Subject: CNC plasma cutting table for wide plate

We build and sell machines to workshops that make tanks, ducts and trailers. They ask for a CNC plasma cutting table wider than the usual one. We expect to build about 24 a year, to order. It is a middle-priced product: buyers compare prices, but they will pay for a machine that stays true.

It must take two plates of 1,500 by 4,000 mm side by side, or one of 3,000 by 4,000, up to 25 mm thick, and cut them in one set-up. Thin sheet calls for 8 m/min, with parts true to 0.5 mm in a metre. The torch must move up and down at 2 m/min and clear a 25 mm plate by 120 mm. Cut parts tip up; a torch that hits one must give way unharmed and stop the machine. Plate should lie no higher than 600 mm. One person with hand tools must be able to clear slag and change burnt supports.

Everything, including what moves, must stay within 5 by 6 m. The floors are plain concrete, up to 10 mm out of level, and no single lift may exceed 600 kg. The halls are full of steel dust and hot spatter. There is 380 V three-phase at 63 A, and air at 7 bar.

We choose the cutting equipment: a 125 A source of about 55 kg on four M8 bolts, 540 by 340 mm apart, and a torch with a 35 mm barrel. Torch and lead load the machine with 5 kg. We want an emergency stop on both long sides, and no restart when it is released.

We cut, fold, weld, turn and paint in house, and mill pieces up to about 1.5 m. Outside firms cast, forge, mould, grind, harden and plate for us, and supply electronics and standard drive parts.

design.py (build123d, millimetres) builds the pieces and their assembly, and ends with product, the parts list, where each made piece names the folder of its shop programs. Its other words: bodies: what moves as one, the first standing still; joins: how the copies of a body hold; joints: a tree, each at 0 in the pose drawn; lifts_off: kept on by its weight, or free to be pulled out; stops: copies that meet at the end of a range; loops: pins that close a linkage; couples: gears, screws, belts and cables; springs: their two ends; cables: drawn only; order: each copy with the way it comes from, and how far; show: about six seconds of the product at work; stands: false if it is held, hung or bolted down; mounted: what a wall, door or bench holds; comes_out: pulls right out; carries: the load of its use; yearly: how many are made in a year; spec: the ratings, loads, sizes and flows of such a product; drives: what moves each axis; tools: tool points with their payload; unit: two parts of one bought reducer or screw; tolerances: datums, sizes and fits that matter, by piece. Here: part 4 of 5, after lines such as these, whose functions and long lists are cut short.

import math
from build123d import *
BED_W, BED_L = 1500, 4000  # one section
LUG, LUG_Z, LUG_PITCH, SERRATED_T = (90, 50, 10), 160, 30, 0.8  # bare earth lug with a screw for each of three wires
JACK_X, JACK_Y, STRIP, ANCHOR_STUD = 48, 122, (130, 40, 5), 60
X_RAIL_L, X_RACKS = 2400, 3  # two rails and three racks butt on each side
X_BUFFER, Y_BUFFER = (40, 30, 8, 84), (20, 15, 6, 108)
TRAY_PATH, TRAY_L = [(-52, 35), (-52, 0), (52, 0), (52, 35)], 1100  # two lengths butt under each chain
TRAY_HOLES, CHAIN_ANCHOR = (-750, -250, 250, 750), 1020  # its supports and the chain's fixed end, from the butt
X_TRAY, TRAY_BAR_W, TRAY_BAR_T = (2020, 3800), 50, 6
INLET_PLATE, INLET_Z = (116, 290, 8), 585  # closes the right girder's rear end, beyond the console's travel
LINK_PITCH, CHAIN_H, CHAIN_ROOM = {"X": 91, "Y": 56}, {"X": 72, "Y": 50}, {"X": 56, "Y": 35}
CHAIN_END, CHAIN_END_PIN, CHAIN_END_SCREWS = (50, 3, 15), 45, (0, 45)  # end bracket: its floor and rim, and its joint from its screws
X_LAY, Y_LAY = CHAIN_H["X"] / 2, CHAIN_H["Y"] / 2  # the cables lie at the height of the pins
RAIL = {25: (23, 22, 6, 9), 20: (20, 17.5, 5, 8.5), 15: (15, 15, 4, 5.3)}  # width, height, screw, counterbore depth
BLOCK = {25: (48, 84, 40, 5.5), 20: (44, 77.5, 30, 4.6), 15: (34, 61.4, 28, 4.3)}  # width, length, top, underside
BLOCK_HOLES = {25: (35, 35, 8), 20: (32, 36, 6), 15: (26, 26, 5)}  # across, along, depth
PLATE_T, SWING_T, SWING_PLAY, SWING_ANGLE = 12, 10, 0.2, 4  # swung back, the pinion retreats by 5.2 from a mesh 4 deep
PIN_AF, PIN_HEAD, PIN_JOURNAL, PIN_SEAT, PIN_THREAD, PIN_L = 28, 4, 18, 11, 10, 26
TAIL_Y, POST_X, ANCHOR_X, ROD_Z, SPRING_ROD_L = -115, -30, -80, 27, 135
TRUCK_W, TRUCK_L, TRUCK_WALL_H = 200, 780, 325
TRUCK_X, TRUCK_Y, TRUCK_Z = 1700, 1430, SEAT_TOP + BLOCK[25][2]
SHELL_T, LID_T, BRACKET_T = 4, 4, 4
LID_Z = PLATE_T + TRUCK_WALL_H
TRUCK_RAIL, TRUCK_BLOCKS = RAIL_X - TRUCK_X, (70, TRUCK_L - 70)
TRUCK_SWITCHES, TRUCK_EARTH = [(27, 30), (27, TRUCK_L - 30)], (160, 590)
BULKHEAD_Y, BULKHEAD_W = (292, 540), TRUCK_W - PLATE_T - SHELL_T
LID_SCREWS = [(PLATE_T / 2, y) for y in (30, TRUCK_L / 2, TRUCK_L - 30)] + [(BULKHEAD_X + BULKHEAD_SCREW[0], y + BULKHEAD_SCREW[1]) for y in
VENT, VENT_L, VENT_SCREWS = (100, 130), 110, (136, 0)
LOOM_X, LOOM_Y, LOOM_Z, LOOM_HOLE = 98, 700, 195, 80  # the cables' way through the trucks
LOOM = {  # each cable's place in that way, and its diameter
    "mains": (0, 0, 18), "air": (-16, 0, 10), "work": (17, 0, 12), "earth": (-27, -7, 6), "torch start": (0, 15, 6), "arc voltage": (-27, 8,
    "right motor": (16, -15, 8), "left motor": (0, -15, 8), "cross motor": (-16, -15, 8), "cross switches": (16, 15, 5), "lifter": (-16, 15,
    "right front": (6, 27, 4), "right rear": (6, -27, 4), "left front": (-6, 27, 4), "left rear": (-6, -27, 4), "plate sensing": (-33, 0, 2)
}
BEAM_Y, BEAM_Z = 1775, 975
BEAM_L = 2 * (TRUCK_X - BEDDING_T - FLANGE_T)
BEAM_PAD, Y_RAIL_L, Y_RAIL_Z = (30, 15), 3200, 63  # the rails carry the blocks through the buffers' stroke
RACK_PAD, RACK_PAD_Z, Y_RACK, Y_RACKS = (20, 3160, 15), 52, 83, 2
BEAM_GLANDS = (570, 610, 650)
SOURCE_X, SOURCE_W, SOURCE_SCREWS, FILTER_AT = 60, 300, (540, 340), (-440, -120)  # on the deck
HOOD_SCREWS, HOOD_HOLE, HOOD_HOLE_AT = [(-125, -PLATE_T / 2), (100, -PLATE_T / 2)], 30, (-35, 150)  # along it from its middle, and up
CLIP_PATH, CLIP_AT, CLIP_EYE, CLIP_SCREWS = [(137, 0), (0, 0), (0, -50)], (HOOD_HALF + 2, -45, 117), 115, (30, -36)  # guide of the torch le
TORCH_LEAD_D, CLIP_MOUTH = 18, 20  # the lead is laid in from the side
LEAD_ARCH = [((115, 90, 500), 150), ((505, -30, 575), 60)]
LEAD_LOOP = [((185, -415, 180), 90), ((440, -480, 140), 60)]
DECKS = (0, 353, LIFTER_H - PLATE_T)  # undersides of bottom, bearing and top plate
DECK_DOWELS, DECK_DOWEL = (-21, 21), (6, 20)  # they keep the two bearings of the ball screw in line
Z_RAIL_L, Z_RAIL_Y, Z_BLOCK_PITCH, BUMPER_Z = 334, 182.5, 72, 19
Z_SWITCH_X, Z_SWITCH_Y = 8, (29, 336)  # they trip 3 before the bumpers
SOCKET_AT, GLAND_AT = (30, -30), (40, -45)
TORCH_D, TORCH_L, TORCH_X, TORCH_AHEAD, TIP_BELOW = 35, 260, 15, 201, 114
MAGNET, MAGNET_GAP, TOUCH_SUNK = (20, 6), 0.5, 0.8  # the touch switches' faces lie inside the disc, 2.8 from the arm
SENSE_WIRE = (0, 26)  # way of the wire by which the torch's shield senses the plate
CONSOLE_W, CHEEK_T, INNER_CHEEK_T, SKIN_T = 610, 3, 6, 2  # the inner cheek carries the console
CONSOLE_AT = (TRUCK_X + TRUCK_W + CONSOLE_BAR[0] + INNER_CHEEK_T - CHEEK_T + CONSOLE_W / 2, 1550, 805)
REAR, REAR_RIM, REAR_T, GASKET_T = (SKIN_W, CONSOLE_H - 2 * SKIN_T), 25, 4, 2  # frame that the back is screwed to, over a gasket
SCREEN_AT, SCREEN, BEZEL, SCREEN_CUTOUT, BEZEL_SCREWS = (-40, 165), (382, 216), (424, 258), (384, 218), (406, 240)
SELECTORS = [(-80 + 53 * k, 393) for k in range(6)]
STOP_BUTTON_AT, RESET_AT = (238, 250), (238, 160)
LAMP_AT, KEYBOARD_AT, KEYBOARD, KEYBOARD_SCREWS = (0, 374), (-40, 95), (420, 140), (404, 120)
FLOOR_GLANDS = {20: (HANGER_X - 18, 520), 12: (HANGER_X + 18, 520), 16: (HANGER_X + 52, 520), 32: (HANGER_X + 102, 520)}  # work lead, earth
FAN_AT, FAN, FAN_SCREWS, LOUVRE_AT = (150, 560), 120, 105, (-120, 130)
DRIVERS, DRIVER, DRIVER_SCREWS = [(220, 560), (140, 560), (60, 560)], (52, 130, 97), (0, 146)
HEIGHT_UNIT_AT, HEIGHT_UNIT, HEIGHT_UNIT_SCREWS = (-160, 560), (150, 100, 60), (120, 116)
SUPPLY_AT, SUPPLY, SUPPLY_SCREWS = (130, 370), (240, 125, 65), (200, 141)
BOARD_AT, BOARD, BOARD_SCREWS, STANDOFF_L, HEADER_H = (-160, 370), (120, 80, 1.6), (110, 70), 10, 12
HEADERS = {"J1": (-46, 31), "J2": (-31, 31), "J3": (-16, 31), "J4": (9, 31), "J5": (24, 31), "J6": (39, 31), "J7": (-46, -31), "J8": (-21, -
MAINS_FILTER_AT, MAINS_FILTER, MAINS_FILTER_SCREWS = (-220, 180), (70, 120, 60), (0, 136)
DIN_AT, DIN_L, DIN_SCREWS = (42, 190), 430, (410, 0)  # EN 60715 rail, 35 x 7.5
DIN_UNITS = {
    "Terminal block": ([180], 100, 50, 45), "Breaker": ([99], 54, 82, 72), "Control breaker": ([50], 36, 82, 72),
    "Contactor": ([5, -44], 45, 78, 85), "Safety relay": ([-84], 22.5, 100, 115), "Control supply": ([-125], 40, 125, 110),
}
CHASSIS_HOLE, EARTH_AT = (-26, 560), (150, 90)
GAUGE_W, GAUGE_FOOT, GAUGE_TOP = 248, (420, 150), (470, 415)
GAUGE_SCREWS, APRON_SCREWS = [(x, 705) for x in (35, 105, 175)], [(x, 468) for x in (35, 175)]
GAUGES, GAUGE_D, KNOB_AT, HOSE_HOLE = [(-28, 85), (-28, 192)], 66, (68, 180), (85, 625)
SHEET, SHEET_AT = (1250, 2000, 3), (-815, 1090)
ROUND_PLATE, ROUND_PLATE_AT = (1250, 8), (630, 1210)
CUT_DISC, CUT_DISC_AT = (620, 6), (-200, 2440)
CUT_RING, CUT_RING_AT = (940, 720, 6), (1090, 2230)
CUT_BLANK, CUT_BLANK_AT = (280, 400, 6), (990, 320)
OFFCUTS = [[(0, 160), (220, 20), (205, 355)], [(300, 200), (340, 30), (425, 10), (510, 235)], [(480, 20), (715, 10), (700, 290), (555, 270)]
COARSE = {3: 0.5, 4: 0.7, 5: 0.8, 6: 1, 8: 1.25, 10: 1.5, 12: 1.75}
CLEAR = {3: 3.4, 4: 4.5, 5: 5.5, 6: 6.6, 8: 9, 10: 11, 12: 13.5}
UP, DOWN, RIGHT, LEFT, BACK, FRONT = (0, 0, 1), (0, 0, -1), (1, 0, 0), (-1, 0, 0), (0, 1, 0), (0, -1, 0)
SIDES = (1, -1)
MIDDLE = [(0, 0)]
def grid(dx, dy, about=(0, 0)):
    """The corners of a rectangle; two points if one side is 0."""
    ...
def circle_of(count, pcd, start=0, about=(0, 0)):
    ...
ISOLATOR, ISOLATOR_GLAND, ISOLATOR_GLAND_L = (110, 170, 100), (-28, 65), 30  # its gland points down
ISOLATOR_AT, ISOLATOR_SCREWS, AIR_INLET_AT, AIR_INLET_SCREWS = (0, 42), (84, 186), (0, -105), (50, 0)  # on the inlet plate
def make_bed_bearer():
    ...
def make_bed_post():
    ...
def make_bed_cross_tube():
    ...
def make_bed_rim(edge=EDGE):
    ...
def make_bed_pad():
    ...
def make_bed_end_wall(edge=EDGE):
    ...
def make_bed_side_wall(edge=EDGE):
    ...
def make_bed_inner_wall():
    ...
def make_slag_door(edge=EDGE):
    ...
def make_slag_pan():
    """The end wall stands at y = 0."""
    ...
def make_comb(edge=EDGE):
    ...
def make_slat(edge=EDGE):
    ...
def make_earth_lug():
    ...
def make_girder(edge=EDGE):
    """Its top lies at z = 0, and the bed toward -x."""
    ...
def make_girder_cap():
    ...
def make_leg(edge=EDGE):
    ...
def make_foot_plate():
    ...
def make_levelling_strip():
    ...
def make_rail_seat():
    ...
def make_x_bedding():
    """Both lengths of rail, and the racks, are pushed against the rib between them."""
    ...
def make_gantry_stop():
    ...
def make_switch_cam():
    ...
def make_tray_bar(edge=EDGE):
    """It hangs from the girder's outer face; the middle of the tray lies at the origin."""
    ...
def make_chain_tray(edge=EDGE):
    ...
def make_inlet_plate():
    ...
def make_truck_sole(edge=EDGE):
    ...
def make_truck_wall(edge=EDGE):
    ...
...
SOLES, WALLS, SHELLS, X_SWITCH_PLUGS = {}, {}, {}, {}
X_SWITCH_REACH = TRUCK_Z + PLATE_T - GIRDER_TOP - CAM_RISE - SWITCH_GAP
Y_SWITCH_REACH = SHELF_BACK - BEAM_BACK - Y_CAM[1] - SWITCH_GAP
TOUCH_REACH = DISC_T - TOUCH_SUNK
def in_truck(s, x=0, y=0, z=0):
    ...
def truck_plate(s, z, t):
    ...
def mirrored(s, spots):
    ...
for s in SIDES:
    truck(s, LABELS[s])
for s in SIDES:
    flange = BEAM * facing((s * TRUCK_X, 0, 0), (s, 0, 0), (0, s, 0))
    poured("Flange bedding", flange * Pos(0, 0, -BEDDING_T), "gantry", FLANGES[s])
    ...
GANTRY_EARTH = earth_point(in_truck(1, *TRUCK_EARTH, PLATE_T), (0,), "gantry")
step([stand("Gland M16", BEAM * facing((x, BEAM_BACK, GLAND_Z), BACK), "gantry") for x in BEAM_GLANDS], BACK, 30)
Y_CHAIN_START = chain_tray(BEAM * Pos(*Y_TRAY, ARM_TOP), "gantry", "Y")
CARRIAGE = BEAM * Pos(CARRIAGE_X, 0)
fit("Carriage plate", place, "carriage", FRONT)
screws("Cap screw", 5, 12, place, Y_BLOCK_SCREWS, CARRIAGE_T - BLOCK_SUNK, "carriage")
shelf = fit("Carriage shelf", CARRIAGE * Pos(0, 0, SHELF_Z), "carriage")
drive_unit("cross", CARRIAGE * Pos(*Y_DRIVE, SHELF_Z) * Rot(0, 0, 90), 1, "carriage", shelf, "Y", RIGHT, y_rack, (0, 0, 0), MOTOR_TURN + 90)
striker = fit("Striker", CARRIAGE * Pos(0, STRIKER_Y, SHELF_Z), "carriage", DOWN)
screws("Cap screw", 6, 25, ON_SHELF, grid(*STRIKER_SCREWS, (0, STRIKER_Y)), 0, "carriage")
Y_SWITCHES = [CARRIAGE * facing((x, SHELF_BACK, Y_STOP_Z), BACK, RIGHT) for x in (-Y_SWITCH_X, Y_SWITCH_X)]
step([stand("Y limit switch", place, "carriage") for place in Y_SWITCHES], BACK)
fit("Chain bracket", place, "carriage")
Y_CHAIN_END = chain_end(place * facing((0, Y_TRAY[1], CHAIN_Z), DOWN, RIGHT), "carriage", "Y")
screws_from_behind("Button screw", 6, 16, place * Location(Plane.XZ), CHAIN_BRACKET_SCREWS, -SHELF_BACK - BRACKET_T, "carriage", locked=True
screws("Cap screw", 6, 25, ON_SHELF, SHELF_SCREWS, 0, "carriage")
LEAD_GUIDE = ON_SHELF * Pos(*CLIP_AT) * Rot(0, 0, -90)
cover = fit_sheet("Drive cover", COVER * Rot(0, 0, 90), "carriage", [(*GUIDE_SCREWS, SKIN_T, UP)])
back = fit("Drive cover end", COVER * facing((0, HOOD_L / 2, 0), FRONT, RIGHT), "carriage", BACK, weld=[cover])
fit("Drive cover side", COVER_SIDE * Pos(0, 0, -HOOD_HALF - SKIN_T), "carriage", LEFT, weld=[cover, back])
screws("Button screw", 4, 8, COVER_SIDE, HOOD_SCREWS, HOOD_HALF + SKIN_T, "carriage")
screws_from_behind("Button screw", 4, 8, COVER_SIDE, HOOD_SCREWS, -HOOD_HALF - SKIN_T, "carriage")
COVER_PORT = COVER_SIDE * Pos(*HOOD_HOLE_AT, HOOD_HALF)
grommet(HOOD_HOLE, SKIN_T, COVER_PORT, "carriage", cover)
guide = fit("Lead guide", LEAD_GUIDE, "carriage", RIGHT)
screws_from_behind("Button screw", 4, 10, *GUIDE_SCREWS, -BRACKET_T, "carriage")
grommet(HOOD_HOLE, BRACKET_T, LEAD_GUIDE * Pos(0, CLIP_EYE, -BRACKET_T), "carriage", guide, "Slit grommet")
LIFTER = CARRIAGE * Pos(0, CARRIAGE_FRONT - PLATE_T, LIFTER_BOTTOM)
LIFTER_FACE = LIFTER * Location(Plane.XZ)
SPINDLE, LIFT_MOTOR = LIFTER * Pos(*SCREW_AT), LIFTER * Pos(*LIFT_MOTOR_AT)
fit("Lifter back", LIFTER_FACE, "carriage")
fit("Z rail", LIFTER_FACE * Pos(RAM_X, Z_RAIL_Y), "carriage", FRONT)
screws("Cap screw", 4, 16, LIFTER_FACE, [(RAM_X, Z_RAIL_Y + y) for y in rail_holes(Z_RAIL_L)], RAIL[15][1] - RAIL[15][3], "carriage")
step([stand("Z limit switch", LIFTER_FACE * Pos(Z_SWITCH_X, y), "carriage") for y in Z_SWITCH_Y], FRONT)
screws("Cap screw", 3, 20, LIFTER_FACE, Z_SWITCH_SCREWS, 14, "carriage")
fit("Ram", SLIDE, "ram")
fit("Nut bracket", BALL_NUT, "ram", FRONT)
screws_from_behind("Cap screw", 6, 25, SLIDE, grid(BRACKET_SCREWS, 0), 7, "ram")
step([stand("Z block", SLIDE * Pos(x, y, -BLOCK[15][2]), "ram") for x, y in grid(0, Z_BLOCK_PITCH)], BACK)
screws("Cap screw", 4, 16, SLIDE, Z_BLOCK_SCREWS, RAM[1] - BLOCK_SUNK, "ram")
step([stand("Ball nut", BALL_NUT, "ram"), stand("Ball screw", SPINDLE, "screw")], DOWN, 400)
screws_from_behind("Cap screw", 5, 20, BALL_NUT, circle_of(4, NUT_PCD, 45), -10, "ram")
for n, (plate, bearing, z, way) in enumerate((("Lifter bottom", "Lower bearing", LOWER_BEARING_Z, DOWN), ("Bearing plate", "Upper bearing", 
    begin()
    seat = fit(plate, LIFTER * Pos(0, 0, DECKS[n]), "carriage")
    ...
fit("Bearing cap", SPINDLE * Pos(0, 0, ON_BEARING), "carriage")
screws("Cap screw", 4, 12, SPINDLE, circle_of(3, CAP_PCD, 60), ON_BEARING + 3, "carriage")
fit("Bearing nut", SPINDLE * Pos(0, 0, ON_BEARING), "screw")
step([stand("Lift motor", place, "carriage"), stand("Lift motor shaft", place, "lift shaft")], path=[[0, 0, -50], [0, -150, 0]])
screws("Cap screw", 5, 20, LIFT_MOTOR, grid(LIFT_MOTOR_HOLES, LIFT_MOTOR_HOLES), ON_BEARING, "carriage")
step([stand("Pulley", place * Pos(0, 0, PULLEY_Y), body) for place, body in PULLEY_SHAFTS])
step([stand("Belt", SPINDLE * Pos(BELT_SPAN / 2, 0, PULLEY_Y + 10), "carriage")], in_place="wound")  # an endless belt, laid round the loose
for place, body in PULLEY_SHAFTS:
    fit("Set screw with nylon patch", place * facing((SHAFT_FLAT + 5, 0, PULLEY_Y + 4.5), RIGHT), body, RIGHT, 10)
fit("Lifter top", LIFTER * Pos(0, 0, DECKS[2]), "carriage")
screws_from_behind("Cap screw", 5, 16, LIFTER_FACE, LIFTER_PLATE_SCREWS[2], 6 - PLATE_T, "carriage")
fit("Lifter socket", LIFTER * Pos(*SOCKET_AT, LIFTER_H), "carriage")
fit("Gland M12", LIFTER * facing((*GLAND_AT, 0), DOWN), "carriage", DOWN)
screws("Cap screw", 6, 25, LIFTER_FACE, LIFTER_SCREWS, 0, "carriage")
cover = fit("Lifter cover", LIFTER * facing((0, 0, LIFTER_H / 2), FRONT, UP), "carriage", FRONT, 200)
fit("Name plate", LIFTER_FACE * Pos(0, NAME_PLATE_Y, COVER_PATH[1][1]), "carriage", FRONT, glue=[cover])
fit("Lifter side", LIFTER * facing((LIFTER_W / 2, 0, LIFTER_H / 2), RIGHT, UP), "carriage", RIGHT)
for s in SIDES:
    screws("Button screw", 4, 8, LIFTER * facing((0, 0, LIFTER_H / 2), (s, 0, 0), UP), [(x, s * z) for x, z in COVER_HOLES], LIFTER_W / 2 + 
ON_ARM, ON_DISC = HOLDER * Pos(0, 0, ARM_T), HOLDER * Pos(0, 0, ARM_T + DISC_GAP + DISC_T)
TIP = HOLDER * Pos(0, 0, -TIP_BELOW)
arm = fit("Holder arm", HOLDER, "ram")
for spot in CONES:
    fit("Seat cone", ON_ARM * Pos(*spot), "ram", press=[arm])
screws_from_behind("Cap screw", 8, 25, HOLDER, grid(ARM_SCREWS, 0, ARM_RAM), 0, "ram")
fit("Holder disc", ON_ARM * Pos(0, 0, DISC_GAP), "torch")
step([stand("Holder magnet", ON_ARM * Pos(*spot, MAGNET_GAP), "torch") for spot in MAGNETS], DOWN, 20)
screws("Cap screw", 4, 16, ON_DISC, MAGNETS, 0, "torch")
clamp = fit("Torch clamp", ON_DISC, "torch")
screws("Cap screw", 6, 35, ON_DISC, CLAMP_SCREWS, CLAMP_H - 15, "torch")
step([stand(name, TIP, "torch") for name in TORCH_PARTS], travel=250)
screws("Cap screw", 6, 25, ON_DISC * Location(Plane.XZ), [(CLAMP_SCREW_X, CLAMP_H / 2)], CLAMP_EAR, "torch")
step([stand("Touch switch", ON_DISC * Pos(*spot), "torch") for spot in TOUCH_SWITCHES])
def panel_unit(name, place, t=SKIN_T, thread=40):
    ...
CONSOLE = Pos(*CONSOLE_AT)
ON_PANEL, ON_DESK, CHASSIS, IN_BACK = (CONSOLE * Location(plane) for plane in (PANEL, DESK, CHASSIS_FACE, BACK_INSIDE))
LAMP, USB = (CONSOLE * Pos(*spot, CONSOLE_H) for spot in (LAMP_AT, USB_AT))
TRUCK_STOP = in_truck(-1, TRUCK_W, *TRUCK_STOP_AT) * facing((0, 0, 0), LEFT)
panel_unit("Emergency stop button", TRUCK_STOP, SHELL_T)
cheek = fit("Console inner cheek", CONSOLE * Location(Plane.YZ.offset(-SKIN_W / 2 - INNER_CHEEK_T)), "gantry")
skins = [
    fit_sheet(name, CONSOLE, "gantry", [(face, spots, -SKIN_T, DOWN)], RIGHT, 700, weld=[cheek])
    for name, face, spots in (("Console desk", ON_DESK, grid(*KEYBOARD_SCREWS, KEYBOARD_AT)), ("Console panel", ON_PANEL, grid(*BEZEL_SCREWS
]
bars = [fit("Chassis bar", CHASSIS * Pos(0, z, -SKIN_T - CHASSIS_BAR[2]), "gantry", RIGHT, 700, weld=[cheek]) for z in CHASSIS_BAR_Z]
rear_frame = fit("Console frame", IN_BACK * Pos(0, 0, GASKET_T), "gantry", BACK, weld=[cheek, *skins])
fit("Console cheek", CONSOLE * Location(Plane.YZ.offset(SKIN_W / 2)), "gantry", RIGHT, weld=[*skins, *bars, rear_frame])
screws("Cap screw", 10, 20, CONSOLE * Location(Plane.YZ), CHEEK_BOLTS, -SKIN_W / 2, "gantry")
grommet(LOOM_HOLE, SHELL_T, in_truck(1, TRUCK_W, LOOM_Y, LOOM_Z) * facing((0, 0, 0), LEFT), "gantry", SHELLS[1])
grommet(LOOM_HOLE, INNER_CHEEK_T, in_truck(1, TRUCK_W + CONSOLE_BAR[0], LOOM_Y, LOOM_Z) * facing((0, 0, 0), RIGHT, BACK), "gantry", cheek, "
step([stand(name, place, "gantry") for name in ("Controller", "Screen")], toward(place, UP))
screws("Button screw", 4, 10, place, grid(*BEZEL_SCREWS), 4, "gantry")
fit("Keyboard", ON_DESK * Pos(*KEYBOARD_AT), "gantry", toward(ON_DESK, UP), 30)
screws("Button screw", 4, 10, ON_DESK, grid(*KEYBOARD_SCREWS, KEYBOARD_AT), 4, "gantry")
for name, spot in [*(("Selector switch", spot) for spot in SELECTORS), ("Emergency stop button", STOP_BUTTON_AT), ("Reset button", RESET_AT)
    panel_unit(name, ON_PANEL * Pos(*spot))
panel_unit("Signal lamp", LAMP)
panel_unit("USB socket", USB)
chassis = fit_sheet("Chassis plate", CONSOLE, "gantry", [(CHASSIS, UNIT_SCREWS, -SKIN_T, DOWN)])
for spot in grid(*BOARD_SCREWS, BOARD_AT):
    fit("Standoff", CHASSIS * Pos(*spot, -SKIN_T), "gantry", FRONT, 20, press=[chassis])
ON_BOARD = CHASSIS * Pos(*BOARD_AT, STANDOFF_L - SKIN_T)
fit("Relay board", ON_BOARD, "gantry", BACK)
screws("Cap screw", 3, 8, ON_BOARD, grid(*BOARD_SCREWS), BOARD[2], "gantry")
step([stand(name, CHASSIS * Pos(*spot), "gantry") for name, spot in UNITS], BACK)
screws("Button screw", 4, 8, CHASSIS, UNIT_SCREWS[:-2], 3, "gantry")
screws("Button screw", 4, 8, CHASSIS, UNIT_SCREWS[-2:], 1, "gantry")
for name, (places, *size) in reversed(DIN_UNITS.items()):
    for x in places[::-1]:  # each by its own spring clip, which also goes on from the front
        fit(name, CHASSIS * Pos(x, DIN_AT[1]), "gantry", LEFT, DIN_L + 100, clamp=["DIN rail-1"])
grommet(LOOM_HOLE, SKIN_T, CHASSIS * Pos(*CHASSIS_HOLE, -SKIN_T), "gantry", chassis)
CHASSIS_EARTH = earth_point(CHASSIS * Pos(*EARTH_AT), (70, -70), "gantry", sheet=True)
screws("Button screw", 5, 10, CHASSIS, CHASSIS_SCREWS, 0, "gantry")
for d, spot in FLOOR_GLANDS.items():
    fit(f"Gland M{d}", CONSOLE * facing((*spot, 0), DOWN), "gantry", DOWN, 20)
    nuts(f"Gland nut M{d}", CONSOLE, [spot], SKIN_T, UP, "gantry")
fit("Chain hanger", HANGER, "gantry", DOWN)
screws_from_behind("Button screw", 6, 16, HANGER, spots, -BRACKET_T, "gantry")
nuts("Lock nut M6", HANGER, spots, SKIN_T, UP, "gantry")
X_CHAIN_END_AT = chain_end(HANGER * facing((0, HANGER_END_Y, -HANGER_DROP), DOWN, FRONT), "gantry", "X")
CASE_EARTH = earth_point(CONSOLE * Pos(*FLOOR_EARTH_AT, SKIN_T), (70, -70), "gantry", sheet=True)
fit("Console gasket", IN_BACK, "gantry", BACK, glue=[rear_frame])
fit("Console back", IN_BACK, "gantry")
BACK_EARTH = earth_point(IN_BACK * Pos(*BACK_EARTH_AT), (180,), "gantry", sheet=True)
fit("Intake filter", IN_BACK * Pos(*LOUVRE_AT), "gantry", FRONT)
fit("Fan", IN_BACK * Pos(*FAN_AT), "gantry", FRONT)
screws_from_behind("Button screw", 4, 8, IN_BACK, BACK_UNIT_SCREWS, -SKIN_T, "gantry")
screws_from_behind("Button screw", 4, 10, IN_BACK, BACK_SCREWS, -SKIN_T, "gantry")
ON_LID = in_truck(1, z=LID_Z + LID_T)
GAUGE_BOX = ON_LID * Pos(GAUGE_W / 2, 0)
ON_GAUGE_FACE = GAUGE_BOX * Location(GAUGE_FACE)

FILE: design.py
for s in SIDES:
    top = in_truck(s, z=LID_Z + LID_T)
    fit("Console truck lid" if s > 0 else "Truck lid", truck_plate(s, LID_Z, LID_T), "gantry")
    screws("Button screw", 4, 10, top, mirrored(s, LID_SCREWS), 0, "gantry")
    fit("Vent hood", top * Pos(s * VENT[0], VENT[1]) * Rot(0, 0, 90), "gantry")
    screws("Button screw", 4, 8, top, mirrored(s, grid(*VENT_SCREWS, VENT)), SKIN_T, "gantry")
grommet(LOOM_HOLE, LID_T, ON_LID * Pos(*HOSE_HOLE, -LID_T), "gantry", "Console truck lid-1")
begin()  # stitch welds on the inside, tacked with both feet screwed to the lid as a gauge
cheek = fit("Gauge cheek", ON_LID * Location(Plane.YZ), "gantry")
skins = [fit(name, GAUGE_BOX, "gantry", RIGHT, 300, weld=[cheek]) for name in ("Gauge apron", "Gauge hood", "Gauge back")]
fit("Gauge cheek", ON_LID * Location(Plane.YZ.offset(GAUGE_W - CHEEK_T)), "gantry", RIGHT, weld=skins)
for name, spot in [*(("Pressure gauge", spot) for spot in GAUGES), ("Air regulator", KNOB_AT)]:
    panel_unit(name, ON_GAUGE_FACE * Pos(*spot), thread=60)
finish("gauge panel", travel=500)
screws("Button screw", 4, 8, ON_LID, APRON_SCREWS + GAUGE_SCREWS, SKIN_T, "gantry")

# Plasma source
SOURCE = ON_DECK * Pos(SOURCE_X, 0)

parts = [("Plasma source", SOURCE), ("Plasma source front", SOURCE), ("Plasma source handle", SOURCE * Pos(-305, 0, SOURCE_H))]
parts += [("Plasma source grille", SOURCE * Pos(0, s * (SOURCE_W / 2 - 4))) for s in SIDES]
step([stand(name, place, "gantry") for name, place in parts], travel=500)
screws("Cap screw", 8, 25, SOURCE, grid(*SOURCE_SCREWS), 6, "gantry")
nuts("Lock nut M8", SOURCE, grid(*SOURCE_SCREWS), -SHELL_T, DOWN, "gantry")
fit("Air filter", ON_DECK * Pos(*FILTER_AT), "gantry")
screws("Button screw", 4, 8, ON_DECK, grid(*AIR_INLET_SCREWS, FILTER_AT), 3, "gantry")

# Drag chains
drag_chain("X", X_CHAIN_START, X_CHAIN_END_AT, "frame", "gantry")
drag_chain("Y", Y_CHAIN_START, Y_CHAIN_END, "gantry", "carriage")

# Cables and hoses. They are tied to the chains' end brackets and along their way; the ties are left out

CABLES = []


def lead(d, *runs, finish="black rubber"):
    """A cable over corners that are rounded to 3.2 diameters, or to a radius given as a fourth number; with 0 it curves through the point. Each run is a body and its corners."""
    corners = [(body, Vector(*p[:3]), p[3] if len(p) > 3 else 3.2 * d) for body, *points in runs for p in points]
    spans = [b[1] - a[1] for a, b in zip(corners, corners[1:])]
    ways = [span.normalized() for span in spans]
    needs = [0, *(corner[2] * math.tan(math.radians(a.get_angle(b)) / 2) for corner, a, b in zip(corners[1:], ways, ways[1:])), 0]
    rooms = [0.99 * span.length / max(a + b, 0.99 * span.length) for span, a, b in zip(spans, needs, needs[1:])]
    through = [(corners[0][0], corners[0][1], ways[0])]
    for n, (body, corner, radius) in enumerate(corners[1:-1]):
        back = needs[n + 1] * min(rooms[n : n + 2])
        ends = [(corner - ways[n] * back, ways[n]), (corner + ways[n + 1] * back, ways[n + 1])]
        for point, way in ends if radius else [(corner, (ways[n] + ways[n + 1]).normalized())]:
            if (point - through[-1][1]).length > 1.5:
                through.append((body, point, way))
    if (corners[-1][1] - through[-1][1]).length < 1.5:
        through.pop()
    through.append((corners[-1][0], corners[-1][1], ways[-1]))
    CABLES.append({"d": d, "finish": finish, "through": [[body, [round(v, 2) for v in point], [round(v, 4) for v in way]] for body, point, way in through]})


def moved(point, x=0, y=0, z=0):
    return [point[0] + x, point[1] + y, point[2] + z]


def through_chain(axis, lane):
    return [(body, (*at(place, LINK_PITCH[axis] / 2, -lane), 0)) for body, place in CHAIN_LINKS[axis].items()]


def x_chain(lane):
    """Runs through the long chain, from its tray to the console's floor."""
    return ("frame", at(X_CHAIN_START, 0, lane, X_LAY)), *through_chain("X", lane), ("gantry", at(X_CHAIN_END_AT, 0, -lane, X_LAY))


def leaving(lane, reach):
    """The place so far beyond the cross chain's moving end."""
    return at(Y_CHAIN_END, reach, -lane, Y_LAY)


def y_chain(lane):
    return ("gantry", at(Y_CHAIN_START, 0, lane, Y_LAY)), *through_chain("Y", lane), ("carriage", leaving(lane, 0))


def terminal(name, u=0, v=0, n=0):
    places, w, h, depth = DIN_UNITS[name]
    return at(CHASSIS, places[n] + u, DIN_AT[1] + v, depth)


def strip(spot, size, v=0):
    return at(CHASSIS, spot[0], spot[1] + v, size[2])


def header(name):
    return at(ON_BOARD, *HEADERS[name], BOARD[2] + HEADER_H)


def behind(point, w):
    """The place at w behind the chassis plate, in line with a terminal."""
    return [point[0], CHASSIS.position.Y + w, point[2]]


def into_tray(lane, x):
    """Forward over the tray's bars at x, and round into the tray."""
    radius = (TRAY_MOUTH[0] + lane - x) / 2
    return [(*moved(TRAY_MOUTH, across, -radius), radius) for across in (lane - 2 * radius, lane)]


def through_floor(lane, gland, rise):
    """From the long chain's end up through a gland."""
    start, spot = at(X_CHAIN_END_AT, CHAIN_END[0], -lane, X_LAY), at(CONSOLE, *FLOOR_GLANDS[gland])
    return [start, (*spot[:2], start[2]), moved(spot, z=rise)]


def in_loom(name, x=None):
    """A cable's place on the way from the console, by default where it turns in the right truck."""
    a, b, d = LOOM[name]
    return at(in_truck(1, x or LOOM_X + a, LOOM_Y + a, LOOM_Z + b))


def to_truck(start, name):
    """From a terminal into the right truck."""
    entry = in_loom(name, TRUCK_W + 100)
    return [start, (start[0], entry[1], start[2]), entry, in_loom(name)]


def across(name):
    a, b, d = LOOM[name]
    return [at(BEAM, s * (TRUCK_X + LOOM_X + a), -a, b) for s in SIDES]


def to_deck(name, z):
    a, b, d = LOOM[name]
    return [*across(name), *(at(in_truck(-1, x, LOOM_Y + a, h)) for x, h in ((LOOM_X + a, LOOM_Z + b), (-35, LOOM_Z + b), (-35, z - TRUCK_Z)))]


def source_back(y, z):
    """A socket in the sloping back of the plasma source, and the place in front of it."""
    socket = at(SOURCE, SOURCE_BACK[0][0] + (z - 6) * (SOURCE_BACK[1][0] - SOURCE_BACK[0][0]) / (SOURCE_H - 6), y, z)
    return [moved(socket, x=-75), socket]


def to_source(name, y, z):
    return [*to_deck(name, source_back(y, z)[0][2]), *source_back(y, z)]


def to_y_chain(start, name, gland, lane):
    y, z = at(Y_CHAIN_START, 0, lane, Y_LAY)[1:]
    x, (entry, far) = BEAM_GLANDS[gland], across(name)
    return ("gantry", *to_truck(start, name), entry, (BEAM_L / 2, *entry[1:]), (x, entry[1], z), (x, y, z)), *y_chain(lane)


# Mains, air and work lead
TRAY_MOUTH = moved(at(X_CHAIN_START, 0, 0, X_LAY), y=CHAIN_ANCHOR - TRAY_L - 10)
LOOM_RISE, LOW_RUN = TRUCK_Z + LOOM_Z - CONSOLE_AT[2], TRAY_MOUTH[2]
LAST_BAR = X_TRAY[1] + TRAY_HOLES[-1] + 80
start = at(INLET, ISOLATOR_GLAND[0], ISOLATOR_AT[1] - ISOLATOR[1] / 2 - ISOLATOR_GLAND_L, INLET_PLATE[2] + ISOLATOR_GLAND[1])
lead(
    21, ("frame", start, (*start[:2], LOW_RUN), (1882, LAST_BAR, LOW_RUN), *into_tray(18, 1882)), *x_chain(18),
    ("gantry", *through_floor(18, 32, DIN_AT[1]), terminal("Terminal block", -38)),
)
start, entry = terminal("Terminal block", -14), in_loom("mains")
lead(18, ("gantry", start, (start[0], *entry[1:]), entry, *to_source("mains", 40, 60)))
AIR = "#2a56b0 plastic"
start, regulator = at(INLET, -16, AIR_INLET_AT[1], 20), ON_GAUGE_FACE * Pos(*KNOB_AT)
riser = [[at(in_truck(1, HOSE_HOLE[0] + x, HOSE_HOLE[1] + y, z)) for z in (LOOM_Z, LID_Z + 50)] for x, y in ((14, -8), (-14, 0))]
lead(
    10, ("frame", start, (1900, *start[1:]), (1900, LAST_BAR, LOW_RUN), *into_tray(0, 1900)), *x_chain(0),
    ("gantry", *through_floor(0, 16, LOOM_RISE - 30), in_loom("air", TRUCK_W + 110), moved(riser[0][0], y=67), *riser[0], at(regulator, z=-105), at(regulator, z=-46)), finish=AIR,
)
for side, spot in zip((-1, 1), GAUGES):
    lead(4, ("gantry", *(at(regulator, 0, side * y, -30) for y in (11, 35)), *(at(ON_GAUGE_FACE, *spot, z) for z in (-62, -36))), finish=AIR)
FILTER = ON_DECK * Pos(*FILTER_AT, 100)
lead(10, ("gantry", at(regulator, -11, 0, -42), at(regulator, -55, 0, -42), *riser[1][::-1], *to_deck("air", FILTER.position.Z), at(FILTER, -20)), finish=AIR)
lead(10, ("gantry", at(FILTER, 20), source_back(FILTER_AT[1], 100)[1]), finish=AIR)
lead(
    12, ("frame", *EARTHS[1][2], (BED_W / 2, LAST_BAR, 7), (1921, LAST_BAR, 7), (1921, LAST_BAR, LOW_RUN), *into_tray(-22, 1921)), *x_chain(-22),
    ("gantry", *through_floor(-22, 20, 50), in_loom("work", TRUCK_W + 115), in_loom("work"), *to_source("work", 100, 90)),
)
GREEN_YELLOW = "#7a9a28 plastic"
lead(12, ("frame", *EARTHS[1][0], *EARTHS[-1][1][::-1]))  # carries the cutting current of the left bed section
for right, left in ((EARTHS[2][0], EARTHS[1][1]), (EARTHS[-1][0], EARTHS[-2][0])):
    lead(6, ("frame", *right, *left[::-1]), finish=GREEN_YELLOW)
lead(
    6, ("frame", *EARTHS[2][1], (1910, LAST_BAR, LUG_Z), (1910, LAST_BAR, LOW_RUN), *into_tray(-10, 1910)), *x_chain(-10),
    ("gantry", *through_floor(-10, 12, 60), behind(CHASSIS_EARTH[1][1], 50), *CHASSIS_EARTH[1][::-1]), finish=GREEN_YELLOW,
)
for u, lug in ((26, CHASSIS_EARTH[0]), (35, CASE_EARTH[0])):
    start = terminal("Terminal block", u, -10)
    lead(6, ("gantry", start, behind(start, 80), moved(behind(start, 80), z=-60), moved(behind(lug[1], 80), z=10), *lug[::-1]), finish=GREEN_YELLOW)
lead(6, ("gantry", *to_truck(terminal("Terminal block", 44, 10), "earth")[:-1], in_loom("earth", TRUCK_EARTH[0]), *GANTRY_EARTH[0][::-1]), finish=GREEN_YELLOW)
lead(6, ("gantry", *CASE_EARTH[1], moved(CASE_EARTH[1][1], z=160), moved(BACK_EARTH[0][1], y=-60, z=110), moved(BACK_EARTH[0][1], y=-60), *BACK_EARTH[0][::-1]), finish=GREEN_YELLOW)

# Motors and switches, on screened cables. In the cross chain the lifter's cable lies furthest from the torch lead
lead(6, ("gantry", *to_truck(terminal("Contactor", -15, 16, 1), "torch start"), *to_source("torch start", 0, 130)))
lead(5, ("gantry", *to_truck(strip(HEIGHT_UNIT_AT, HEIGHT_UNIT, -15), "arc voltage"), *to_source("arc voltage", 60, 140)))
lead(5, ("gantry", *to_truck(terminal("Safety relay", 5, 18), "stop"), *across("stop"), at(TRUCK_STOP, z=-75), at(TRUCK_STOP, z=-36)))
for s, driver, socket in ((1, DRIVERS[0], "J7"), (-1, DRIVERS[1], "J8")):
    name, plug = LABELS[s] + " motor", DRIVE_UNITS[LABELS[s]][1]
    lead(8, ("gantry", *to_truck(strip(driver, DRIVER, -40), name), *(across(name) if s < 0 else []), *plug))
    for plug, name in zip(X_SWITCH_PLUGS[s], (LABELS[s] + " front", LABELS[s] + " rear")):
        way, z = to_truck(header(socket), name) + (across(name) if s < 0 else []), LOOM_Z + LOOM[name][1]
        if plug[1] < BEAM_Y:
            way.append(at(in_truck(s, TRUCK_RAIL, BULKHEAD_Y[0] - 40, z)))
        elif s < 0:
            way.append(at(in_truck(s, LOOM_X, BULKHEAD_Y[1] + 60, z)))
        lead(4, ("gantry", *way, (*plug[:2], TRUCK_Z + z), plug))
(ahead, plug), turn = (Vector(p) for p in DRIVE_UNITS["cross"][1]), leaving(-3, 88)
ahead, port = tuple(plug + (ahead - plug) * 1.5), at(COVER_PORT)[1]
lead(8, *to_y_chain(strip(DRIVERS[2], DRIVER, -40), "cross motor", 2, -3), ("carriage", turn, (turn[0], port, plug.Z), (ahead[0], port, plug.Z), ahead, tuple(plug)))
plugs, turn = [at(place, z=72 - Y_SWITCH_REACH) for place in Y_SWITCHES], leaving(-14, 72)
lead(5, *to_y_chain(header("J9"), "cross switches", 1, -14), ("carriage", turn, (*turn[:2], plugs[1][2]), (plugs[1][0], turn[1], plugs[1][2]), plugs[1]))
lead(4, ("carriage", plugs[1], moved(plugs[1], y=20), moved(plugs[0], y=20), plugs[0]))
SOCKET = LIFTER * Pos(*SOCKET_AT, DECKS[2])
plug, turn = at(SOCKET, z=PLATE_T + 28), leaving(-24, 62)
lead(8, *to_y_chain(strip(HEIGHT_UNIT_AT, HEIGHT_UNIT, -30), "lifter", 0, -24), ("carriage", turn, (*turn[:2], plug[2] + 28), moved(plug, z=28), plug))

# The torch lead: from the source's front over the tray's arms, through the chain, over the carriage, through its guide and down to the torch
start, low, eye = at(SOURCE, 344, -60, 60), at(Y_CHAIN_START, 170, 19, Y_LAY), at(LEAD_GUIDE, 0, CLIP_EYE, -BRACKET_T)
arch, loop = ([[*at(CARRIAGE, *corner), r] for corner, r in corners] for corners in (LEAD_ARCH, LEAD_LOOP))
lead(
    TORCH_LEAD_D, ("gantry", start, moved(start, x=180), moved(low, x=-980, y=135, z=-10), moved(low, y=135, z=-10), low), *y_chain(19),
    ("carriage", leaving(19, 70), *arch, moved(eye, z=35), moved(eye, z=-65), *loop),
    ("torch", [*at(TIP, z=TORCH_L + 115), 130], at(TIP, z=TORCH_L)), finish="#5a4a48 rubber",
)
# The plate sensing wire, from the retaining cap, which is in contact with the shield. From the torch's top to the source it lies in the torch lead's sleeve
lead(2, ("torch", at(TIP, 0, 16, 55), at(TIP, *SENSE_WIRE, 55), at(TIP, *SENSE_WIRE, TORCH_L - 20), at(TIP, 0, 12, TORCH_L)))
end, way = moved(start, x=2, y=-TORCH_LEAD_D / 2), to_deck("plate sensing", start[2])
lead(2, ("gantry", *to_truck(strip(HEIGHT_UNIT_AT, HEIGHT_UNIT, 35), "plate sensing"), *way, (end[0], *way[-1][1:]), end))

# Inside the lifter
gland, (plug, *others) = at(LIFTER, *GLAND_AT), [at(ON_DISC, *spot, 72 - TOUCH_REACH) for spot in TOUCH_SWITCHES]
for a, b in zip([plug, *others], others):
    lead(4, ("torch", a, moved(a, z=18), moved(b, z=18), b))
lead(4, ("torch", plug, moved(plug, z=40), moved(plug, y=55, z=40), moved(plug, y=55, z=-55)), ("carriage", moved(gland, z=-165), moved(gland, z=50), at(SOCKET, z=-200), at(SOCKET)))
end = at(LIFT_MOTOR, z=DECKS[1] - 174)
lead(5, ("carriage", end, moved(end, z=-30), (*at(SOCKET, 0, -5)[:2], end[2] - 30), at(SOCKET, 0, -5)))
for y, side in zip(Z_SWITCH_Y, SIDES):
    end = at(LIFTER_FACE, Z_SWITCH_X + 18, y, 9)
    lead(3, ("carriage", end, moved(end, x=26), at(SOCKET, 22, 21, -140), at(SOCKET, 4 * side, 4, -130), at(SOCKET, 4 * side, 4)))

# Inside the console
LINKS = [
    (12, terminal("Terminal block", 4, 9), terminal("Breaker", 12, 12)),
    (12, terminal("Breaker", 12, -12), terminal("Terminal block", 4, -9)),
    (8, terminal("Terminal block", 20, 10), terminal("Control breaker", 0, 14)),  # one phase and the neutral
    (6, terminal("Control breaker", 0, -14), strip(MAINS_FILTER_AT, MAINS_FILTER, -30)),
    (6, strip(MAINS_FILTER_AT, MAINS_FILTER, 20), terminal("Contactor", 5, -16, 1)),
    (6, strip(MAINS_FILTER_AT, MAINS_FILTER, 40), terminal("Control supply", 0, -14)),
    (8, terminal("Contactor", 15, 0, 1), terminal("Contactor", -15, 0)),  # their poles and mirror contacts lie in series
    (6, terminal("Contactor", 15, 16), strip(SUPPLY_AT, SUPPLY, -40)),
    *((6, strip(SUPPLY_AT, SUPPLY, 15 * n + 10), strip(spot, DRIVER, -15)) for n, spot in enumerate(DRIVERS)),
    (5, terminal("Control supply", 10, 14), header("J1")),
    (5, terminal("Control supply", -10, 14), strip(HEIGHT_UNIT_AT, HEIGHT_UNIT, 5)),
    (5, terminal("Control supply", 0, 14), terminal("Contactor", -5, -16, 1)),
    (5, terminal("Contactor", 5, 16), strip(HEIGHT_UNIT_AT, HEIGHT_UNIT, -5)),
    (4, terminal("Control supply", -10, -14), terminal("Safety relay", -5, -18)),
    (4, terminal("Safety relay", 5, 6), header("J2")),
    (4, header("J5"), terminal("Contactor", -10, 16)),
    (4, terminal("Safety relay", 5, -6), terminal("Contactor", 15, -16, 1)),
    (4, terminal("Safety relay", 5, -18), terminal("Contactor", 0, -16)),  # feedback from the mirror contacts
    (4, header("J4"), terminal("Contactor", 0, 16, 1)),
]
for n, (d, a, b) in enumerate(LINKS):
    lead(d, ("gantry", a, behind(a, 132 + 7 * (n % 4)), behind(b, 132 + 7 * (n % 4)), b))
start, end = terminal("Control supply", 10), at(IN_BACK, *FAN_AT, 25)
lead(4, ("gantry", start, behind(start, 190), behind(end, 190), end))


def under_panel(spot, depth, reach=20):
    return [at(ON_PANEL, *spot, -depth), at(ON_PANEL, *spot, -depth - reach)]


def controller_port(u, v=40):
    return under_panel((SCREEN_AT[0] + u, SCREEN_AT[1] + v), 55, 26)


TO_PANEL = [
    *((controller_port(-60 + 20 * n), strip(spot, DRIVER, 35)) for n, spot in enumerate(DRIVERS)),
    (controller_port(0), terminal("Control supply", -10)),
    (controller_port(20), strip(HEIGHT_UNIT_AT, HEIGHT_UNIT, 25)),
    (controller_port(120), header("J3")),
    (controller_port(140), header("J10")),
    (controller_port(160), terminal("Safety relay", -5, 6)),
    (under_panel(STOP_BUTTON_AT, 36), terminal("Safety relay", -5, 18)),
    (under_panel(RESET_AT, 36), terminal("Safety relay", -5, -6)),
    ([at(LAMP, z=-36), at(LAMP, z=-70)], header("J6")),
]
for (front, end), spot in zip(TO_PANEL, circle_of(len(TO_PANEL), 30, 0, CHASSIS_HOLE)):
    lead(4, ("gantry", *front, at(CHASSIS, *spot, -22), at(CHASSIS, *spot, 162), behind(end, 162), end))
for n, spot in enumerate(SELECTORS):
    lead(3, ("gantry", *under_panel(spot, 36), *controller_port(-40 + 35 * n, 80)[::-1]))
lead(4, ("gantry", at(ON_DESK, *KEYBOARD_AT, -12), at(ON_DESK, *KEYBOARD_AT, -50), *controller_port(0, -100)[::-1]))
lead(4, ("gantry", at(USB, z=-36), at(USB, z=-190), *controller_port(-150, 80)[::-1]))


def copies(piece, name):
    return [place * piece for place in PLACES[name]]


if __name__ == "__main__":
    assembly = Compound(children=[
        *copies(make_rod(12, ANCHOR_STUD), "Floor anchor"),  # Floor anchor
        *copies(make_levelling_strip(), "Levelling strip"),  # Levelling strip
        *copies(make_girder(), "Girder"),  # Girder
        *copies(make_rail_seat(), "Rail seat"),  # Rail seat
        *copies(make_x_bedding(), "X rail bedding"),  # X rail bedding
        *copies(make_girder_cap(), "Girder cap"),  # Girder cap
        *copies(make_leg(), "Leg"),  # Leg
        *copies(make_foot_plate(), "Foot plate"),  # Foot plate
        *copies(make_earth_lug(), "Earth lug"),  # Earth lug
        *copies(make_inlet_plate(), "Inlet plate"),  # Inlet plate
        *copies(make_tray_bar(), "Tray bar"),  # Tray bar
        *copies(make_nut(12), "Nut M12"),  # Nut M12
        *copies(make_hex_bolt(12, 50), "Hex bolt M12x50"),  # Hex bolt M12x50
        *copies(make_profile_rail(25, X_RAIL_L), "X rail"),  # X rail
        *copies(make_cap_screw(6, 25), "Cap screw M6x25"),  # Cap screw M6x25
        *copies(make_rack(X_RACKS), "X rack"),  # X rack
        *copies(make_cap_screw(5, 25), "Cap screw M5x25"),  # Cap screw M5x25
        *copies(make_cap_screw(5, 20), "Cap screw M5x20"),  # Cap screw M5x20
        *copies(make_rail_block(25), "X block"),  # X block
        *copies(make_end_stop(), "End stop"),  # End stop
        *copies(make_buffer(Y_BUFFER), "Buffer"),  # Buffer
        *copies(make_gantry_stop(), "Gantry stop"),  # Gantry stop
        *copies(make_buffer(X_BUFFER), "Gantry buffer"),  # Gantry buffer
        *copies(make_switch_cam(), "Switch cam"),  # Switch cam
        *copies(make_button_screw(5, 10), "Button screw M5x10 with nylon patch"),  # Button screw M5x10 with nylon patch
        *copies(make_ring(8.4, 15, SERRATED_T), "Serrated lock washer M8"),  # Serrated lock washer M8
        *copies(make_cable_lug(8), "Cable lug M8"),  # Cable lug M8
        *copies(make_cap_screw(8, 16), "Cap screw M8x16 with nylon patch"),  # Cap screw M8x16 with nylon patch
        *copies(make_chain_tray(), "Chain tray"),  # Chain tray
        *copies(make_clinch_nut(), "Clinch nut"),  # Clinch nut
        *copies(make_chain_end("X", "fixed"), "X chain fixed end"),  # X chain fixed end
        *copies(make_chain_end("Y", "fixed"), "Y chain fixed end"),  # Y chain fixed end
        *copies(make_chain_link("X"), "X chain link"),  # X chain link
        *copies(make_chain_link("Y"), "Y chain link"),  # Y chain link
        *copies(make_chain_end("X", "moving"), "X chain moving end"),  # X chain moving end
        *copies(make_chain_end("Y", "moving"), "Y chain moving end"),  # Y chain moving end
        *copies(make_button_screw(4, 8), "Button screw M4x8 with nylon patch"),  # Button screw M4x8 with nylon patch
        *copies(make_isolator(), "Mains isolator"),  # Mains isolator
        *copies(make_air_inlet(), "Air inlet valve"),  # Air inlet valve
        *copies(make_bed_bearer(), "Bed bearer"),  # Bed bearer
        *copies(make_bed_cross_tube(), "Bed cross tube"),  # Bed cross tube
        *copies(make_bed_post(), "Bed post"),  # Bed post

        *copies(make_bed_pad(), "Bed pad"),  # Bed pad
        *copies(make_comb(), "Comb"),  # Comb
        *copies(make_slag_pan(), "Slag pan"),  # Slag pan
        *copies(make_bed_rim(), "Bed rim"),  # Bed rim
        *copies(make_bed_end_wall(), "Bed end wall"),  # Bed end wall
        *copies(make_bed_side_wall(), "Bed side wall"),  # Bed side wall
        *copies(make_bed_inner_wall(), "Bed inner wall"),  # Bed inner wall
        *copies(make_slag_door(), "Slag door"),  # Slag door
        *copies(make_slat(), "Slat"),  # Slat
        *copies(make_blank(SHEET), "Sheet"),  # Sheet
        *copies(make_round_blank(ROUND_PLATE), "Round plate"),  # Round plate
        *copies(make_round_blank(CUT_DISC), "Cut disc"),  # Cut disc
        *copies(make_ring(CUT_RING[1], CUT_RING[0], CUT_RING[2]), "Cut ring"),  # Cut ring
        *copies(make_blank(CUT_BLANK), "Cut blank"),  # Cut blank
        *copies(make_offcut(OFFCUTS[0]), "Offcut A"),  # Offcut A
        *copies(make_offcut(OFFCUTS[1]), "Offcut B"),  # Offcut B
        *copies(make_offcut(OFFCUTS[2]), "Offcut C"),  # Offcut C
        *copies(make_beam(), "Beam"),  # Beam
        *copies(make_beam_flange(), "Beam flange"),  # Beam flange
        *copies(make_rail_pad(), "Rail pad"),  # Rail pad
        *copies(make_y_bedding(), "Y rail bedding"),  # Y rail bedding
        *copies(make_flange_bedding(), "Flange bedding"),  # Flange bedding
        *copies(make_rack_pad(), "Rack pad"),  # Rack pad
        *copies(make_deck_arm(), "Deck arm"),  # Deck arm
        *copies(make_tray_arm(), "Tray arm"),  # Tray arm
        *copies(make_source_deck(), "Source deck"),  # Source deck
        *copies(make_profile_rail(20, Y_RAIL_L), "Y rail"),  # Y rail
        *copies(make_cap_screw(5, 16), "Cap screw M5x16"),  # Cap screw M5x16
        *copies(make_rail_block(20), "Y block"),  # Y block
        *copies(make_rack(Y_RACKS), "Y rack"),  # Y rack
        *copies(make_truck_sole(), "Truck sole"),  # Truck sole
        *copies(make_truck_wall(), "Truck wall"),  # Truck wall
        *copies(make_truck_bulkhead(), "Truck bulkhead"),  # Truck bulkhead
        *copies(make_console_truck_shell(), "Console truck shell"),  # Console truck shell
        *copies(make_console_bar(), "Console bar"),  # Console bar
        *copies(make_swing_plate(), "Swing plate"),  # Swing plate
        *copies(make_slide_plate(), "Slide plate"),  # Slide plate
        *copies(make_pivot_pin(), "Pivot pin"),  # Pivot pin
        *copies(make_nut(10, insert=True), "Lock nut M10"),  # Lock nut M10
        *copies(make_rod_anchor(), "Rod anchor"),  # Rod anchor
        *copies(make_rod(8, -SPRING_ROD_L), "Spring rod"),  # Spring rod
        *copies(make_nut(8), "Nut M8"),  # Nut M8
        *copies(make_nut(8, insert=True), "Lock nut M8"),  # Lock nut M8
        *copies(make_ring(8.4, 24, 2), "Spring washer"),  # Spring washer
        *copies(make_spring_post(), "Spring post"),  # Spring post
        *copies(make_mesh_spring(), "Mesh spring"),  # Mesh spring
        *copies(make_slide_spring(), "Slide spring"),  # Slide spring
        *copies(make_cap_screw(6, 35), "Cap screw M6x35"),  # Cap screw M6x35
        *copies(make_reducer_output(), "Reducer output"),  # Reducer output
        *copies(make_reducer_input(), "Reducer input"),  # Reducer input
        *copies(make_reducer_case(), "Reducer"),  # Reducer
        *copies(make_stepper(), "Stepper motor"),  # Stepper motor
        *copies(make_stepper_rotor(), "Stepper rotor"),  # Stepper rotor
        *copies(make_set_screw(), "Set screw with nylon patch"),  # Set screw with nylon patch
        *copies(make_key(), "Key"),  # Key
        *copies(make_pinion(), "Pinion"),  # Pinion
        *copies(make_pinion_washer(), "Pinion washer"),  # Pinion washer
        *copies(make_cap_screw(5, 16), "Cap screw M5x16 with nylon patch"),  # Cap screw M5x16 with nylon patch
        *copies(make_barrel_switch(X_SWITCH_REACH), "X limit switch"),  # X limit switch
        *copies(make_cap_screw(12, 30), "Cap screw M12x30 with nylon patch"),  # Cap screw M12x30 with nylon patch
        *copies(make_rod(8, 24, 0.8), "Dowel"),  # Dowel
        *copies(make_truck_shell(), "Truck shell"),  # Truck shell
        *copies(make_cap_screw(6, 18), "Cap screw M6x18"),  # Cap screw M6x18
        *copies(make_grommet(LOOM_HOLE, PLATE_T, cables=[]), "Blind grommet 80 x 12"),  # Blind grommet 80 x 12
        *copies(make_rail_scraper(), "Rail scraper"),  # Rail scraper
        *copies(make_pinion_guard(), "Pinion guard"),  # Pinion guard
        *copies(make_pinion_guard_end(), "Pinion guard end"),  # Pinion guard end
        *copies(make_grommet(LOOM_HOLE, PLATE_T), "Grommet 80 x 12"),  # Grommet 80 x 12
        *copies(make_gland(16), "Gland M16"),  # Gland M16
        *copies(make_carriage_plate(), "Carriage plate"),  # Carriage plate
        *copies(make_cap_screw(5, 12), "Cap screw M5x12 with nylon patch"),  # Cap screw M5x12 with nylon patch
        *copies(make_carriage_shelf(), "Carriage shelf"),  # Carriage shelf
        *copies(make_striker(), "Striker"),  # Striker
        *copies(make_barrel_switch(Y_SWITCH_REACH), "Y limit switch"),  # Y limit switch
        *copies(make_chain_bracket(), "Chain bracket"),  # Chain bracket
        *copies(make_drive_cover(), "Drive cover"),  # Drive cover
        *copies(make_drive_cover_end(), "Drive cover end"),  # Drive cover end
        *copies(make_drive_cover_side(), "Drive cover side"),  # Drive cover side
        *copies(make_grommet(HOOD_HOLE, SKIN_T), "Grommet 30 x 2"),  # Grommet 30 x 2
        *copies(make_lead_guide(), "Lead guide"),  # Lead guide
        *copies(make_button_screw(4, 10), "Button screw M4x10 with nylon patch"),  # Button screw M4x10 with nylon patch
        *copies(make_grommet(HOOD_HOLE, BRACKET_T, [(0, 0, TORCH_LEAD_D)]), "Slit grommet 30 x 4"),  # Slit grommet 30 x 4
        *copies(make_lifter_back(), "Lifter back"),  # Lifter back
        *copies(make_profile_rail(15, Z_RAIL_L), "Z rail"),  # Z rail
        *copies(make_cap_screw(4, 16), "Cap screw M4x16"),  # Cap screw M4x16
        *copies(make_block_switch(), "Z limit switch"),  # Z limit switch
        *copies(make_cap_screw(3, 20), "Cap screw M3x20"),  # Cap screw M3x20
        *copies(make_ram(), "Ram"),  # Ram
        *copies(make_nut_bracket(), "Nut bracket"),  # Nut bracket
        *copies(make_rail_block(15), "Z block"),  # Z block
        *copies(make_ball_nut(), "Ball nut"),  # Ball nut
        *copies(make_ball_screw(), "Ball screw"),  # Ball screw
        *copies(make_lifter_bottom(), "Lifter bottom"),  # Lifter bottom
        *copies(make_ring(15.2, 26, 8), "Lower bearing outer ring"),  # Lower bearing outer ring
        *copies(make_ring(10, 15.1, 8), "Lower bearing inner ring"),  # Lower bearing inner ring
        *copies(make_bumper(), "Bumper"),  # Bumper
        *copies(make_bearing_plate(), "Bearing plate"),  # Bearing plate
        *copies(make_ring(17.2, 28, 8), "Upper bearing outer ring"),  # Upper bearing outer ring
        *copies(make_ring(12, 17.1, 8), "Upper bearing inner ring"),  # Upper bearing inner ring
        *copies(make_bearing_cap(), "Bearing cap"),  # Bearing cap
        *copies(make_cap_screw(4, 12), "Cap screw M4x12"),  # Cap screw M4x12
        *copies(make_bearing_nut(), "Bearing nut"),  # Bearing nut
        *copies(make_lift_motor(), "Lift motor"),  # Lift motor
        *copies(make_lift_motor_shaft(), "Lift motor shaft"),  # Lift motor shaft
        *copies(make_pulley(), "Pulley"),  # Pulley
        *copies(make_belt(), "Belt"),  # Belt
        *copies(make_lifter_top(), "Lifter top"),  # Lifter top
        *copies(make_lifter_socket(), "Lifter socket"),  # Lifter socket
        *copies(make_gland(12), "Gland M12"),  # Gland M12
        *copies(make_lifter_cover(), "Lifter cover"),  # Lifter cover
        *copies(make_lifter_side(), "Lifter side"),  # Lifter side
        *copies(make_rod(*DECK_DOWEL), "Lifter dowel"),  # Lifter dowel
        *copies(make_name_plate(), "Name plate"),  # Name plate
        *copies(make_holder_arm(), "Holder arm"),  # Holder arm
        *copies(make_seat_cone(), "Seat cone"),  # Seat cone
        *copies(make_holder_disc(), "Holder disc"),  # Holder disc
        *copies(make_torch_clamp(), "Torch clamp"),  # Torch clamp
        *copies(make_torch_part("Torch"), "Torch"),  # Torch
        *copies(make_torch_part("Electrode"), "Electrode"),  # Electrode
        *copies(make_torch_part("Swirl ring"), "Swirl ring"),  # Swirl ring
        *copies(make_torch_part("Nozzle"), "Nozzle"),  # Nozzle
        *copies(make_torch_part("Retaining cap"), "Retaining cap"),  # Retaining cap
        *copies(make_torch_part("Shield"), "Shield"),  # Shield
        *copies(make_ring(4, *MAGNET), "Holder magnet"),  # Holder magnet
        *copies(make_barrel_switch(TOUCH_REACH), "Touch switch"),  # Touch switch
        *copies(make_console_inner_cheek(), "Console inner cheek"),  # Console inner cheek
        *copies(make_console_desk(), "Console desk"),  # Console desk
        *copies(make_console_panel(), "Console panel"),  # Console panel
        *copies(make_console_cheek(), "Console cheek"),  # Console cheek
        *copies(make_chassis_bar(), "Chassis bar"),  # Chassis bar
        *copies(make_console_frame(), "Console frame"),  # Console frame
        *copies(make_console_frame(GASKET_T, CLEAR[5]), "Console gasket"),  # Console gasket
        *copies(make_chain_hanger(), "Chain hanger"),  # Chain hanger
        *copies(make_gland(20), "Gland M20"),  # Gland M20
        *copies(make_gland(32), "Gland M32"),  # Gland M32
        *copies(make_gland_nut(12), "Gland nut M12"),  # Gland nut M12
        *copies(make_gland_nut(16), "Gland nut M16"),  # Gland nut M16
        *copies(make_gland_nut(20), "Gland nut M20"),  # Gland nut M20
        *copies(make_gland_nut(32), "Gland nut M32"),  # Gland nut M32
        *copies(make_cap_screw(10, 20), "Cap screw M10x20 with nylon patch"),  # Cap screw M10x20 with nylon patch
        *copies(make_grommet(LOOM_HOLE, SHELL_T), "Grommet 80 x 4"),  # Grommet 80 x 4
        *copies(make_grommet(LOOM_HOLE, INNER_CHEEK_T, LOOM.values()), "Membrane grommet 80 x 6"),  # Membrane grommet 80 x 6
        *copies(make_controller(), "Controller"),  # Controller
        *copies(make_screen(), "Screen"),  # Screen
        *copies(make_keyboard(), "Keyboard"),  # Keyboard
        *copies(make_panel_unit("Selector switch"), "Selector switch"),  # Selector switch
        *copies(make_ring_nut(), "Ring nut"),  # Ring nut
        *copies(make_panel_unit("Emergency stop button"), "Emergency stop button"),  # Emergency stop button
        *copies(make_panel_unit("Reset button"), "Reset button"),  # Reset button
        *copies(make_panel_unit("Signal lamp"), "Signal lamp"),  # Signal lamp
        *copies(make_panel_unit("USB socket"), "USB socket"),  # USB socket
        *copies(make_chassis_plate(), "Chassis plate"),  # Chassis plate
        *copies(make_ring(3, 4.2, STANDOFF_L), "Standoff"),  # Standoff
        *copies(make_relay_board(), "Relay board"),  # Relay board
        *copies(make_cap_screw(3, 8), "Cap screw M3x8"),  # Cap screw M3x8
        *copies(make_cased_unit(DRIVER, DRIVER_SCREWS, fins=12), "Stepper driver"),  # Stepper driver
        *copies(make_cased_unit(HEIGHT_UNIT, HEIGHT_UNIT_SCREWS), "Height controller"),  # Height controller
        *copies(make_cased_unit(SUPPLY, SUPPLY_SCREWS), "Drive supply"),  # Drive supply
        *copies(make_cased_unit(MAINS_FILTER, MAINS_FILTER_SCREWS), "Mains filter"),  # Mains filter
        *copies(make_din_rail(), "DIN rail"),  # DIN rail
        *copies(make_din_unit("Terminal block"), "Terminal block"),  # Terminal block
        *copies(make_din_unit("Breaker"), "Breaker"),  # Breaker
        *copies(make_din_unit("Control breaker"), "Control breaker"),  # Control breaker
        *copies(make_din_unit("Safety relay"), "Safety relay"),  # Safety relay
        *copies(make_din_unit("Contactor"), "Contactor"),  # Contactor
        *copies(make_din_unit("Control supply"), "Control supply"),  # Control supply
        *copies(make_grommet(LOOM_HOLE, SKIN_T), "Grommet 80 x 2"),  # Grommet 80 x 2
        *copies(make_button_screw(6, 16), "Button screw M6x16"),  # Button screw M6x16
        *copies(make_button_screw(6, 16), "Button screw M6x16 with nylon patch"),  # Button screw M6x16 with nylon patch
        *copies(make_ring(6.4, 11, SERRATED_T), "Serrated lock washer M6"),  # Serrated lock washer M6
        *copies(make_cable_lug(6), "Cable lug M6"),  # Cable lug M6
        *copies(make_nut(6, insert=True), "Lock nut M6"),  # Lock nut M6
        *copies(make_console_back(), "Console back"),  # Console back
        *copies(make_intake_filter(), "Intake filter"),  # Intake filter
        *copies(make_fan(), "Fan"),  # Fan
        *copies(make_console_truck_lid(), "Console truck lid"),  # Console truck lid
        *copies(make_vent_hood(), "Vent hood"),  # Vent hood
        *copies(make_truck_lid(), "Truck lid"),  # Truck lid
        *copies(make_gauge_apron(), "Gauge apron"),  # Gauge apron
        *copies(make_gauge_cheek(), "Gauge cheek"),  # Gauge cheek
        *copies(make_gauge_hood(), "Gauge hood"),  # Gauge hood
        *copies(make_gauge_back(), "Gauge back"),  # Gauge back
        *copies(make_panel_unit("Pressure gauge"), "Pressure gauge"),  # Pressure gauge
        *copies(make_regulator(), "Air regulator"),  # Air regulator
        *copies(make_source_case(), "Plasma source"),  # Plasma source
        *copies(make_source_front(), "Plasma source front"),  # Plasma source front
        *copies(make_source_handle(), "Plasma source handle"),  # Plasma source handle
        *copies(make_source_grille(), "Plasma source grille"),  # Plasma source grille
        *copies(make_cap_screw(8, 25), "Cap screw M8x25"),  # Cap screw M8x25
        *copies(make_air_filter(), "Air filter"),  # Air filter
    ])


def tapped(d, spots, z0, z1, pitch=None, male=False):
    return [{"male": male, "d": d, "pitch": pitch or COARSE[d], "from": [x, y, z0], "to": [x, y, z1]} for x, y in spots]


def threaded(d, z0, z1, pitch=None):
    return tapped(d, MIDDLE, z0, z1, pitch, male=True)


def bought(what, finish=None, material=None, grams=None, threads=None):
    return {word: value for word, value in dict(bought=what, finish=finish, material=material, grams=grams, threads=threads).items() if value}


def block(size, grams):
    top, (across, along, depth) = BLOCK[size][2], BLOCK_HOLES[size]
    return bought(f"linear guide block HGH{size}CA with wipers", "steel", "steel", grams, tapped(RAIL[size][2], grid(across, along), top, top - depth))


BLUE, ORANGE, RED, BLACK = "#2f68a8 paint", "#f2a140 paint", "#e25840 paint", "#26282b paint"
STEEL, SHEET_STEEL, ALUMINIUM = "mild steel S235", "steel DC01", "aluminium 6061-T6"
MADE = [
    (STEEL, BLUE, "Bed post, Bed cross tube, Bed rim, Bed pad, Bed end wall, Bed side wall, Bed inner wall, Slag door, Girder, Girder cap, Leg, Tray bar, Inlet plate"),
    (STEEL, "dark grey steel", "Slat, Comb"),  # bare, with their mill scale
    (STEEL, "steel", "Rail seat, Rail pad, Rack pad, Earth lug"),
    (STEEL, BLACK, "Bed bearer, Slag pan, Foot plate, Gantry stop, Switch cam, Carriage shelf, Chain bracket, Chain hanger, Lead guide, Chassis bar, Console frame"),
    (STEEL, ORANGE, "Truck sole, Truck wall, Truck shell, Console truck shell, Truck bulkhead, Truck lid, Console truck lid, Rail scraper, Console bar, Beam, Beam flange, End stop, Deck arm, Tray arm, Source deck"),
    (STEEL, "blackened steel", "Levelling strip, Swing plate, Slide plate, Spring post, Rod anchor, Pinion washer, Bearing cap"),
    (SHEET_STEEL, BLACK, "Chain tray, Vent hood, Pinion guard, Pinion guard end, Drive cover, Drive cover side, Drive cover end, Lifter cover, Lifter side, Console cheek, Console inner cheek, Console desk, Console panel, Console back, Gauge apron"),
    (SHEET_STEEL, RED, "Gauge hood, Gauge back, Gauge cheek"),
    (STEEL, "zinc steel", "Holder arm"),
    ("galvanised steel DX51D", "zinc steel", "Chassis plate"),
    ("steel C45", "blackened steel", "Pivot pin"),
    ("stainless steel 303", "stainless steel", "Seat cone"),
    ("spring steel", "steel", "Mesh spring, Slide spring"),
    (ALUMINIUM, "black anodised aluminium", "Carriage plate, Striker, Lifter back, Lifter bottom"),
    (ALUMINIUM, "aluminium", "Lifter top, Bearing plate, Ram, Nut bracket, Holder disc, Torch clamp"),
    ("FR4", "green plastic", "Relay board"),
]
PIECES = {name: {"folder": name.lower().replace(" ", "_"), "material": material, "finish": look} for material, look, names in MADE for name in names.split(", ")}
PIECES["Pivot pin"]["threads"] = threaded(PIN_THREAD, PIN_RELIEF[1] + PIN_RELIEF[2], PIN_L)
REDUCER = "planetary reducer, size 80, 5:1, for NEMA 34, with square output flange"
STEPPER = "stepper motor NEMA 34, 86 x 80, 4.5 N m, 4.2 A"
LIFT_GEAR_MOTOR = "DC gear motor 24 V 30 W, 6:1, 500 rpm, 0.57 N m, with spring-applied brake of 0.2 N m on the motor's shaft, encoder and suppression capacitors"
BALL_SCREW = "ball screw SFU1605 with flanged nut, ends machined"
PLASMA = "plasma power source 125 A, 380 V three-phase, with air valve, arc voltage divider and CNC port"
CNC = "CNC cutting controller 24 V 40 W with 17 inch screen and USB port"
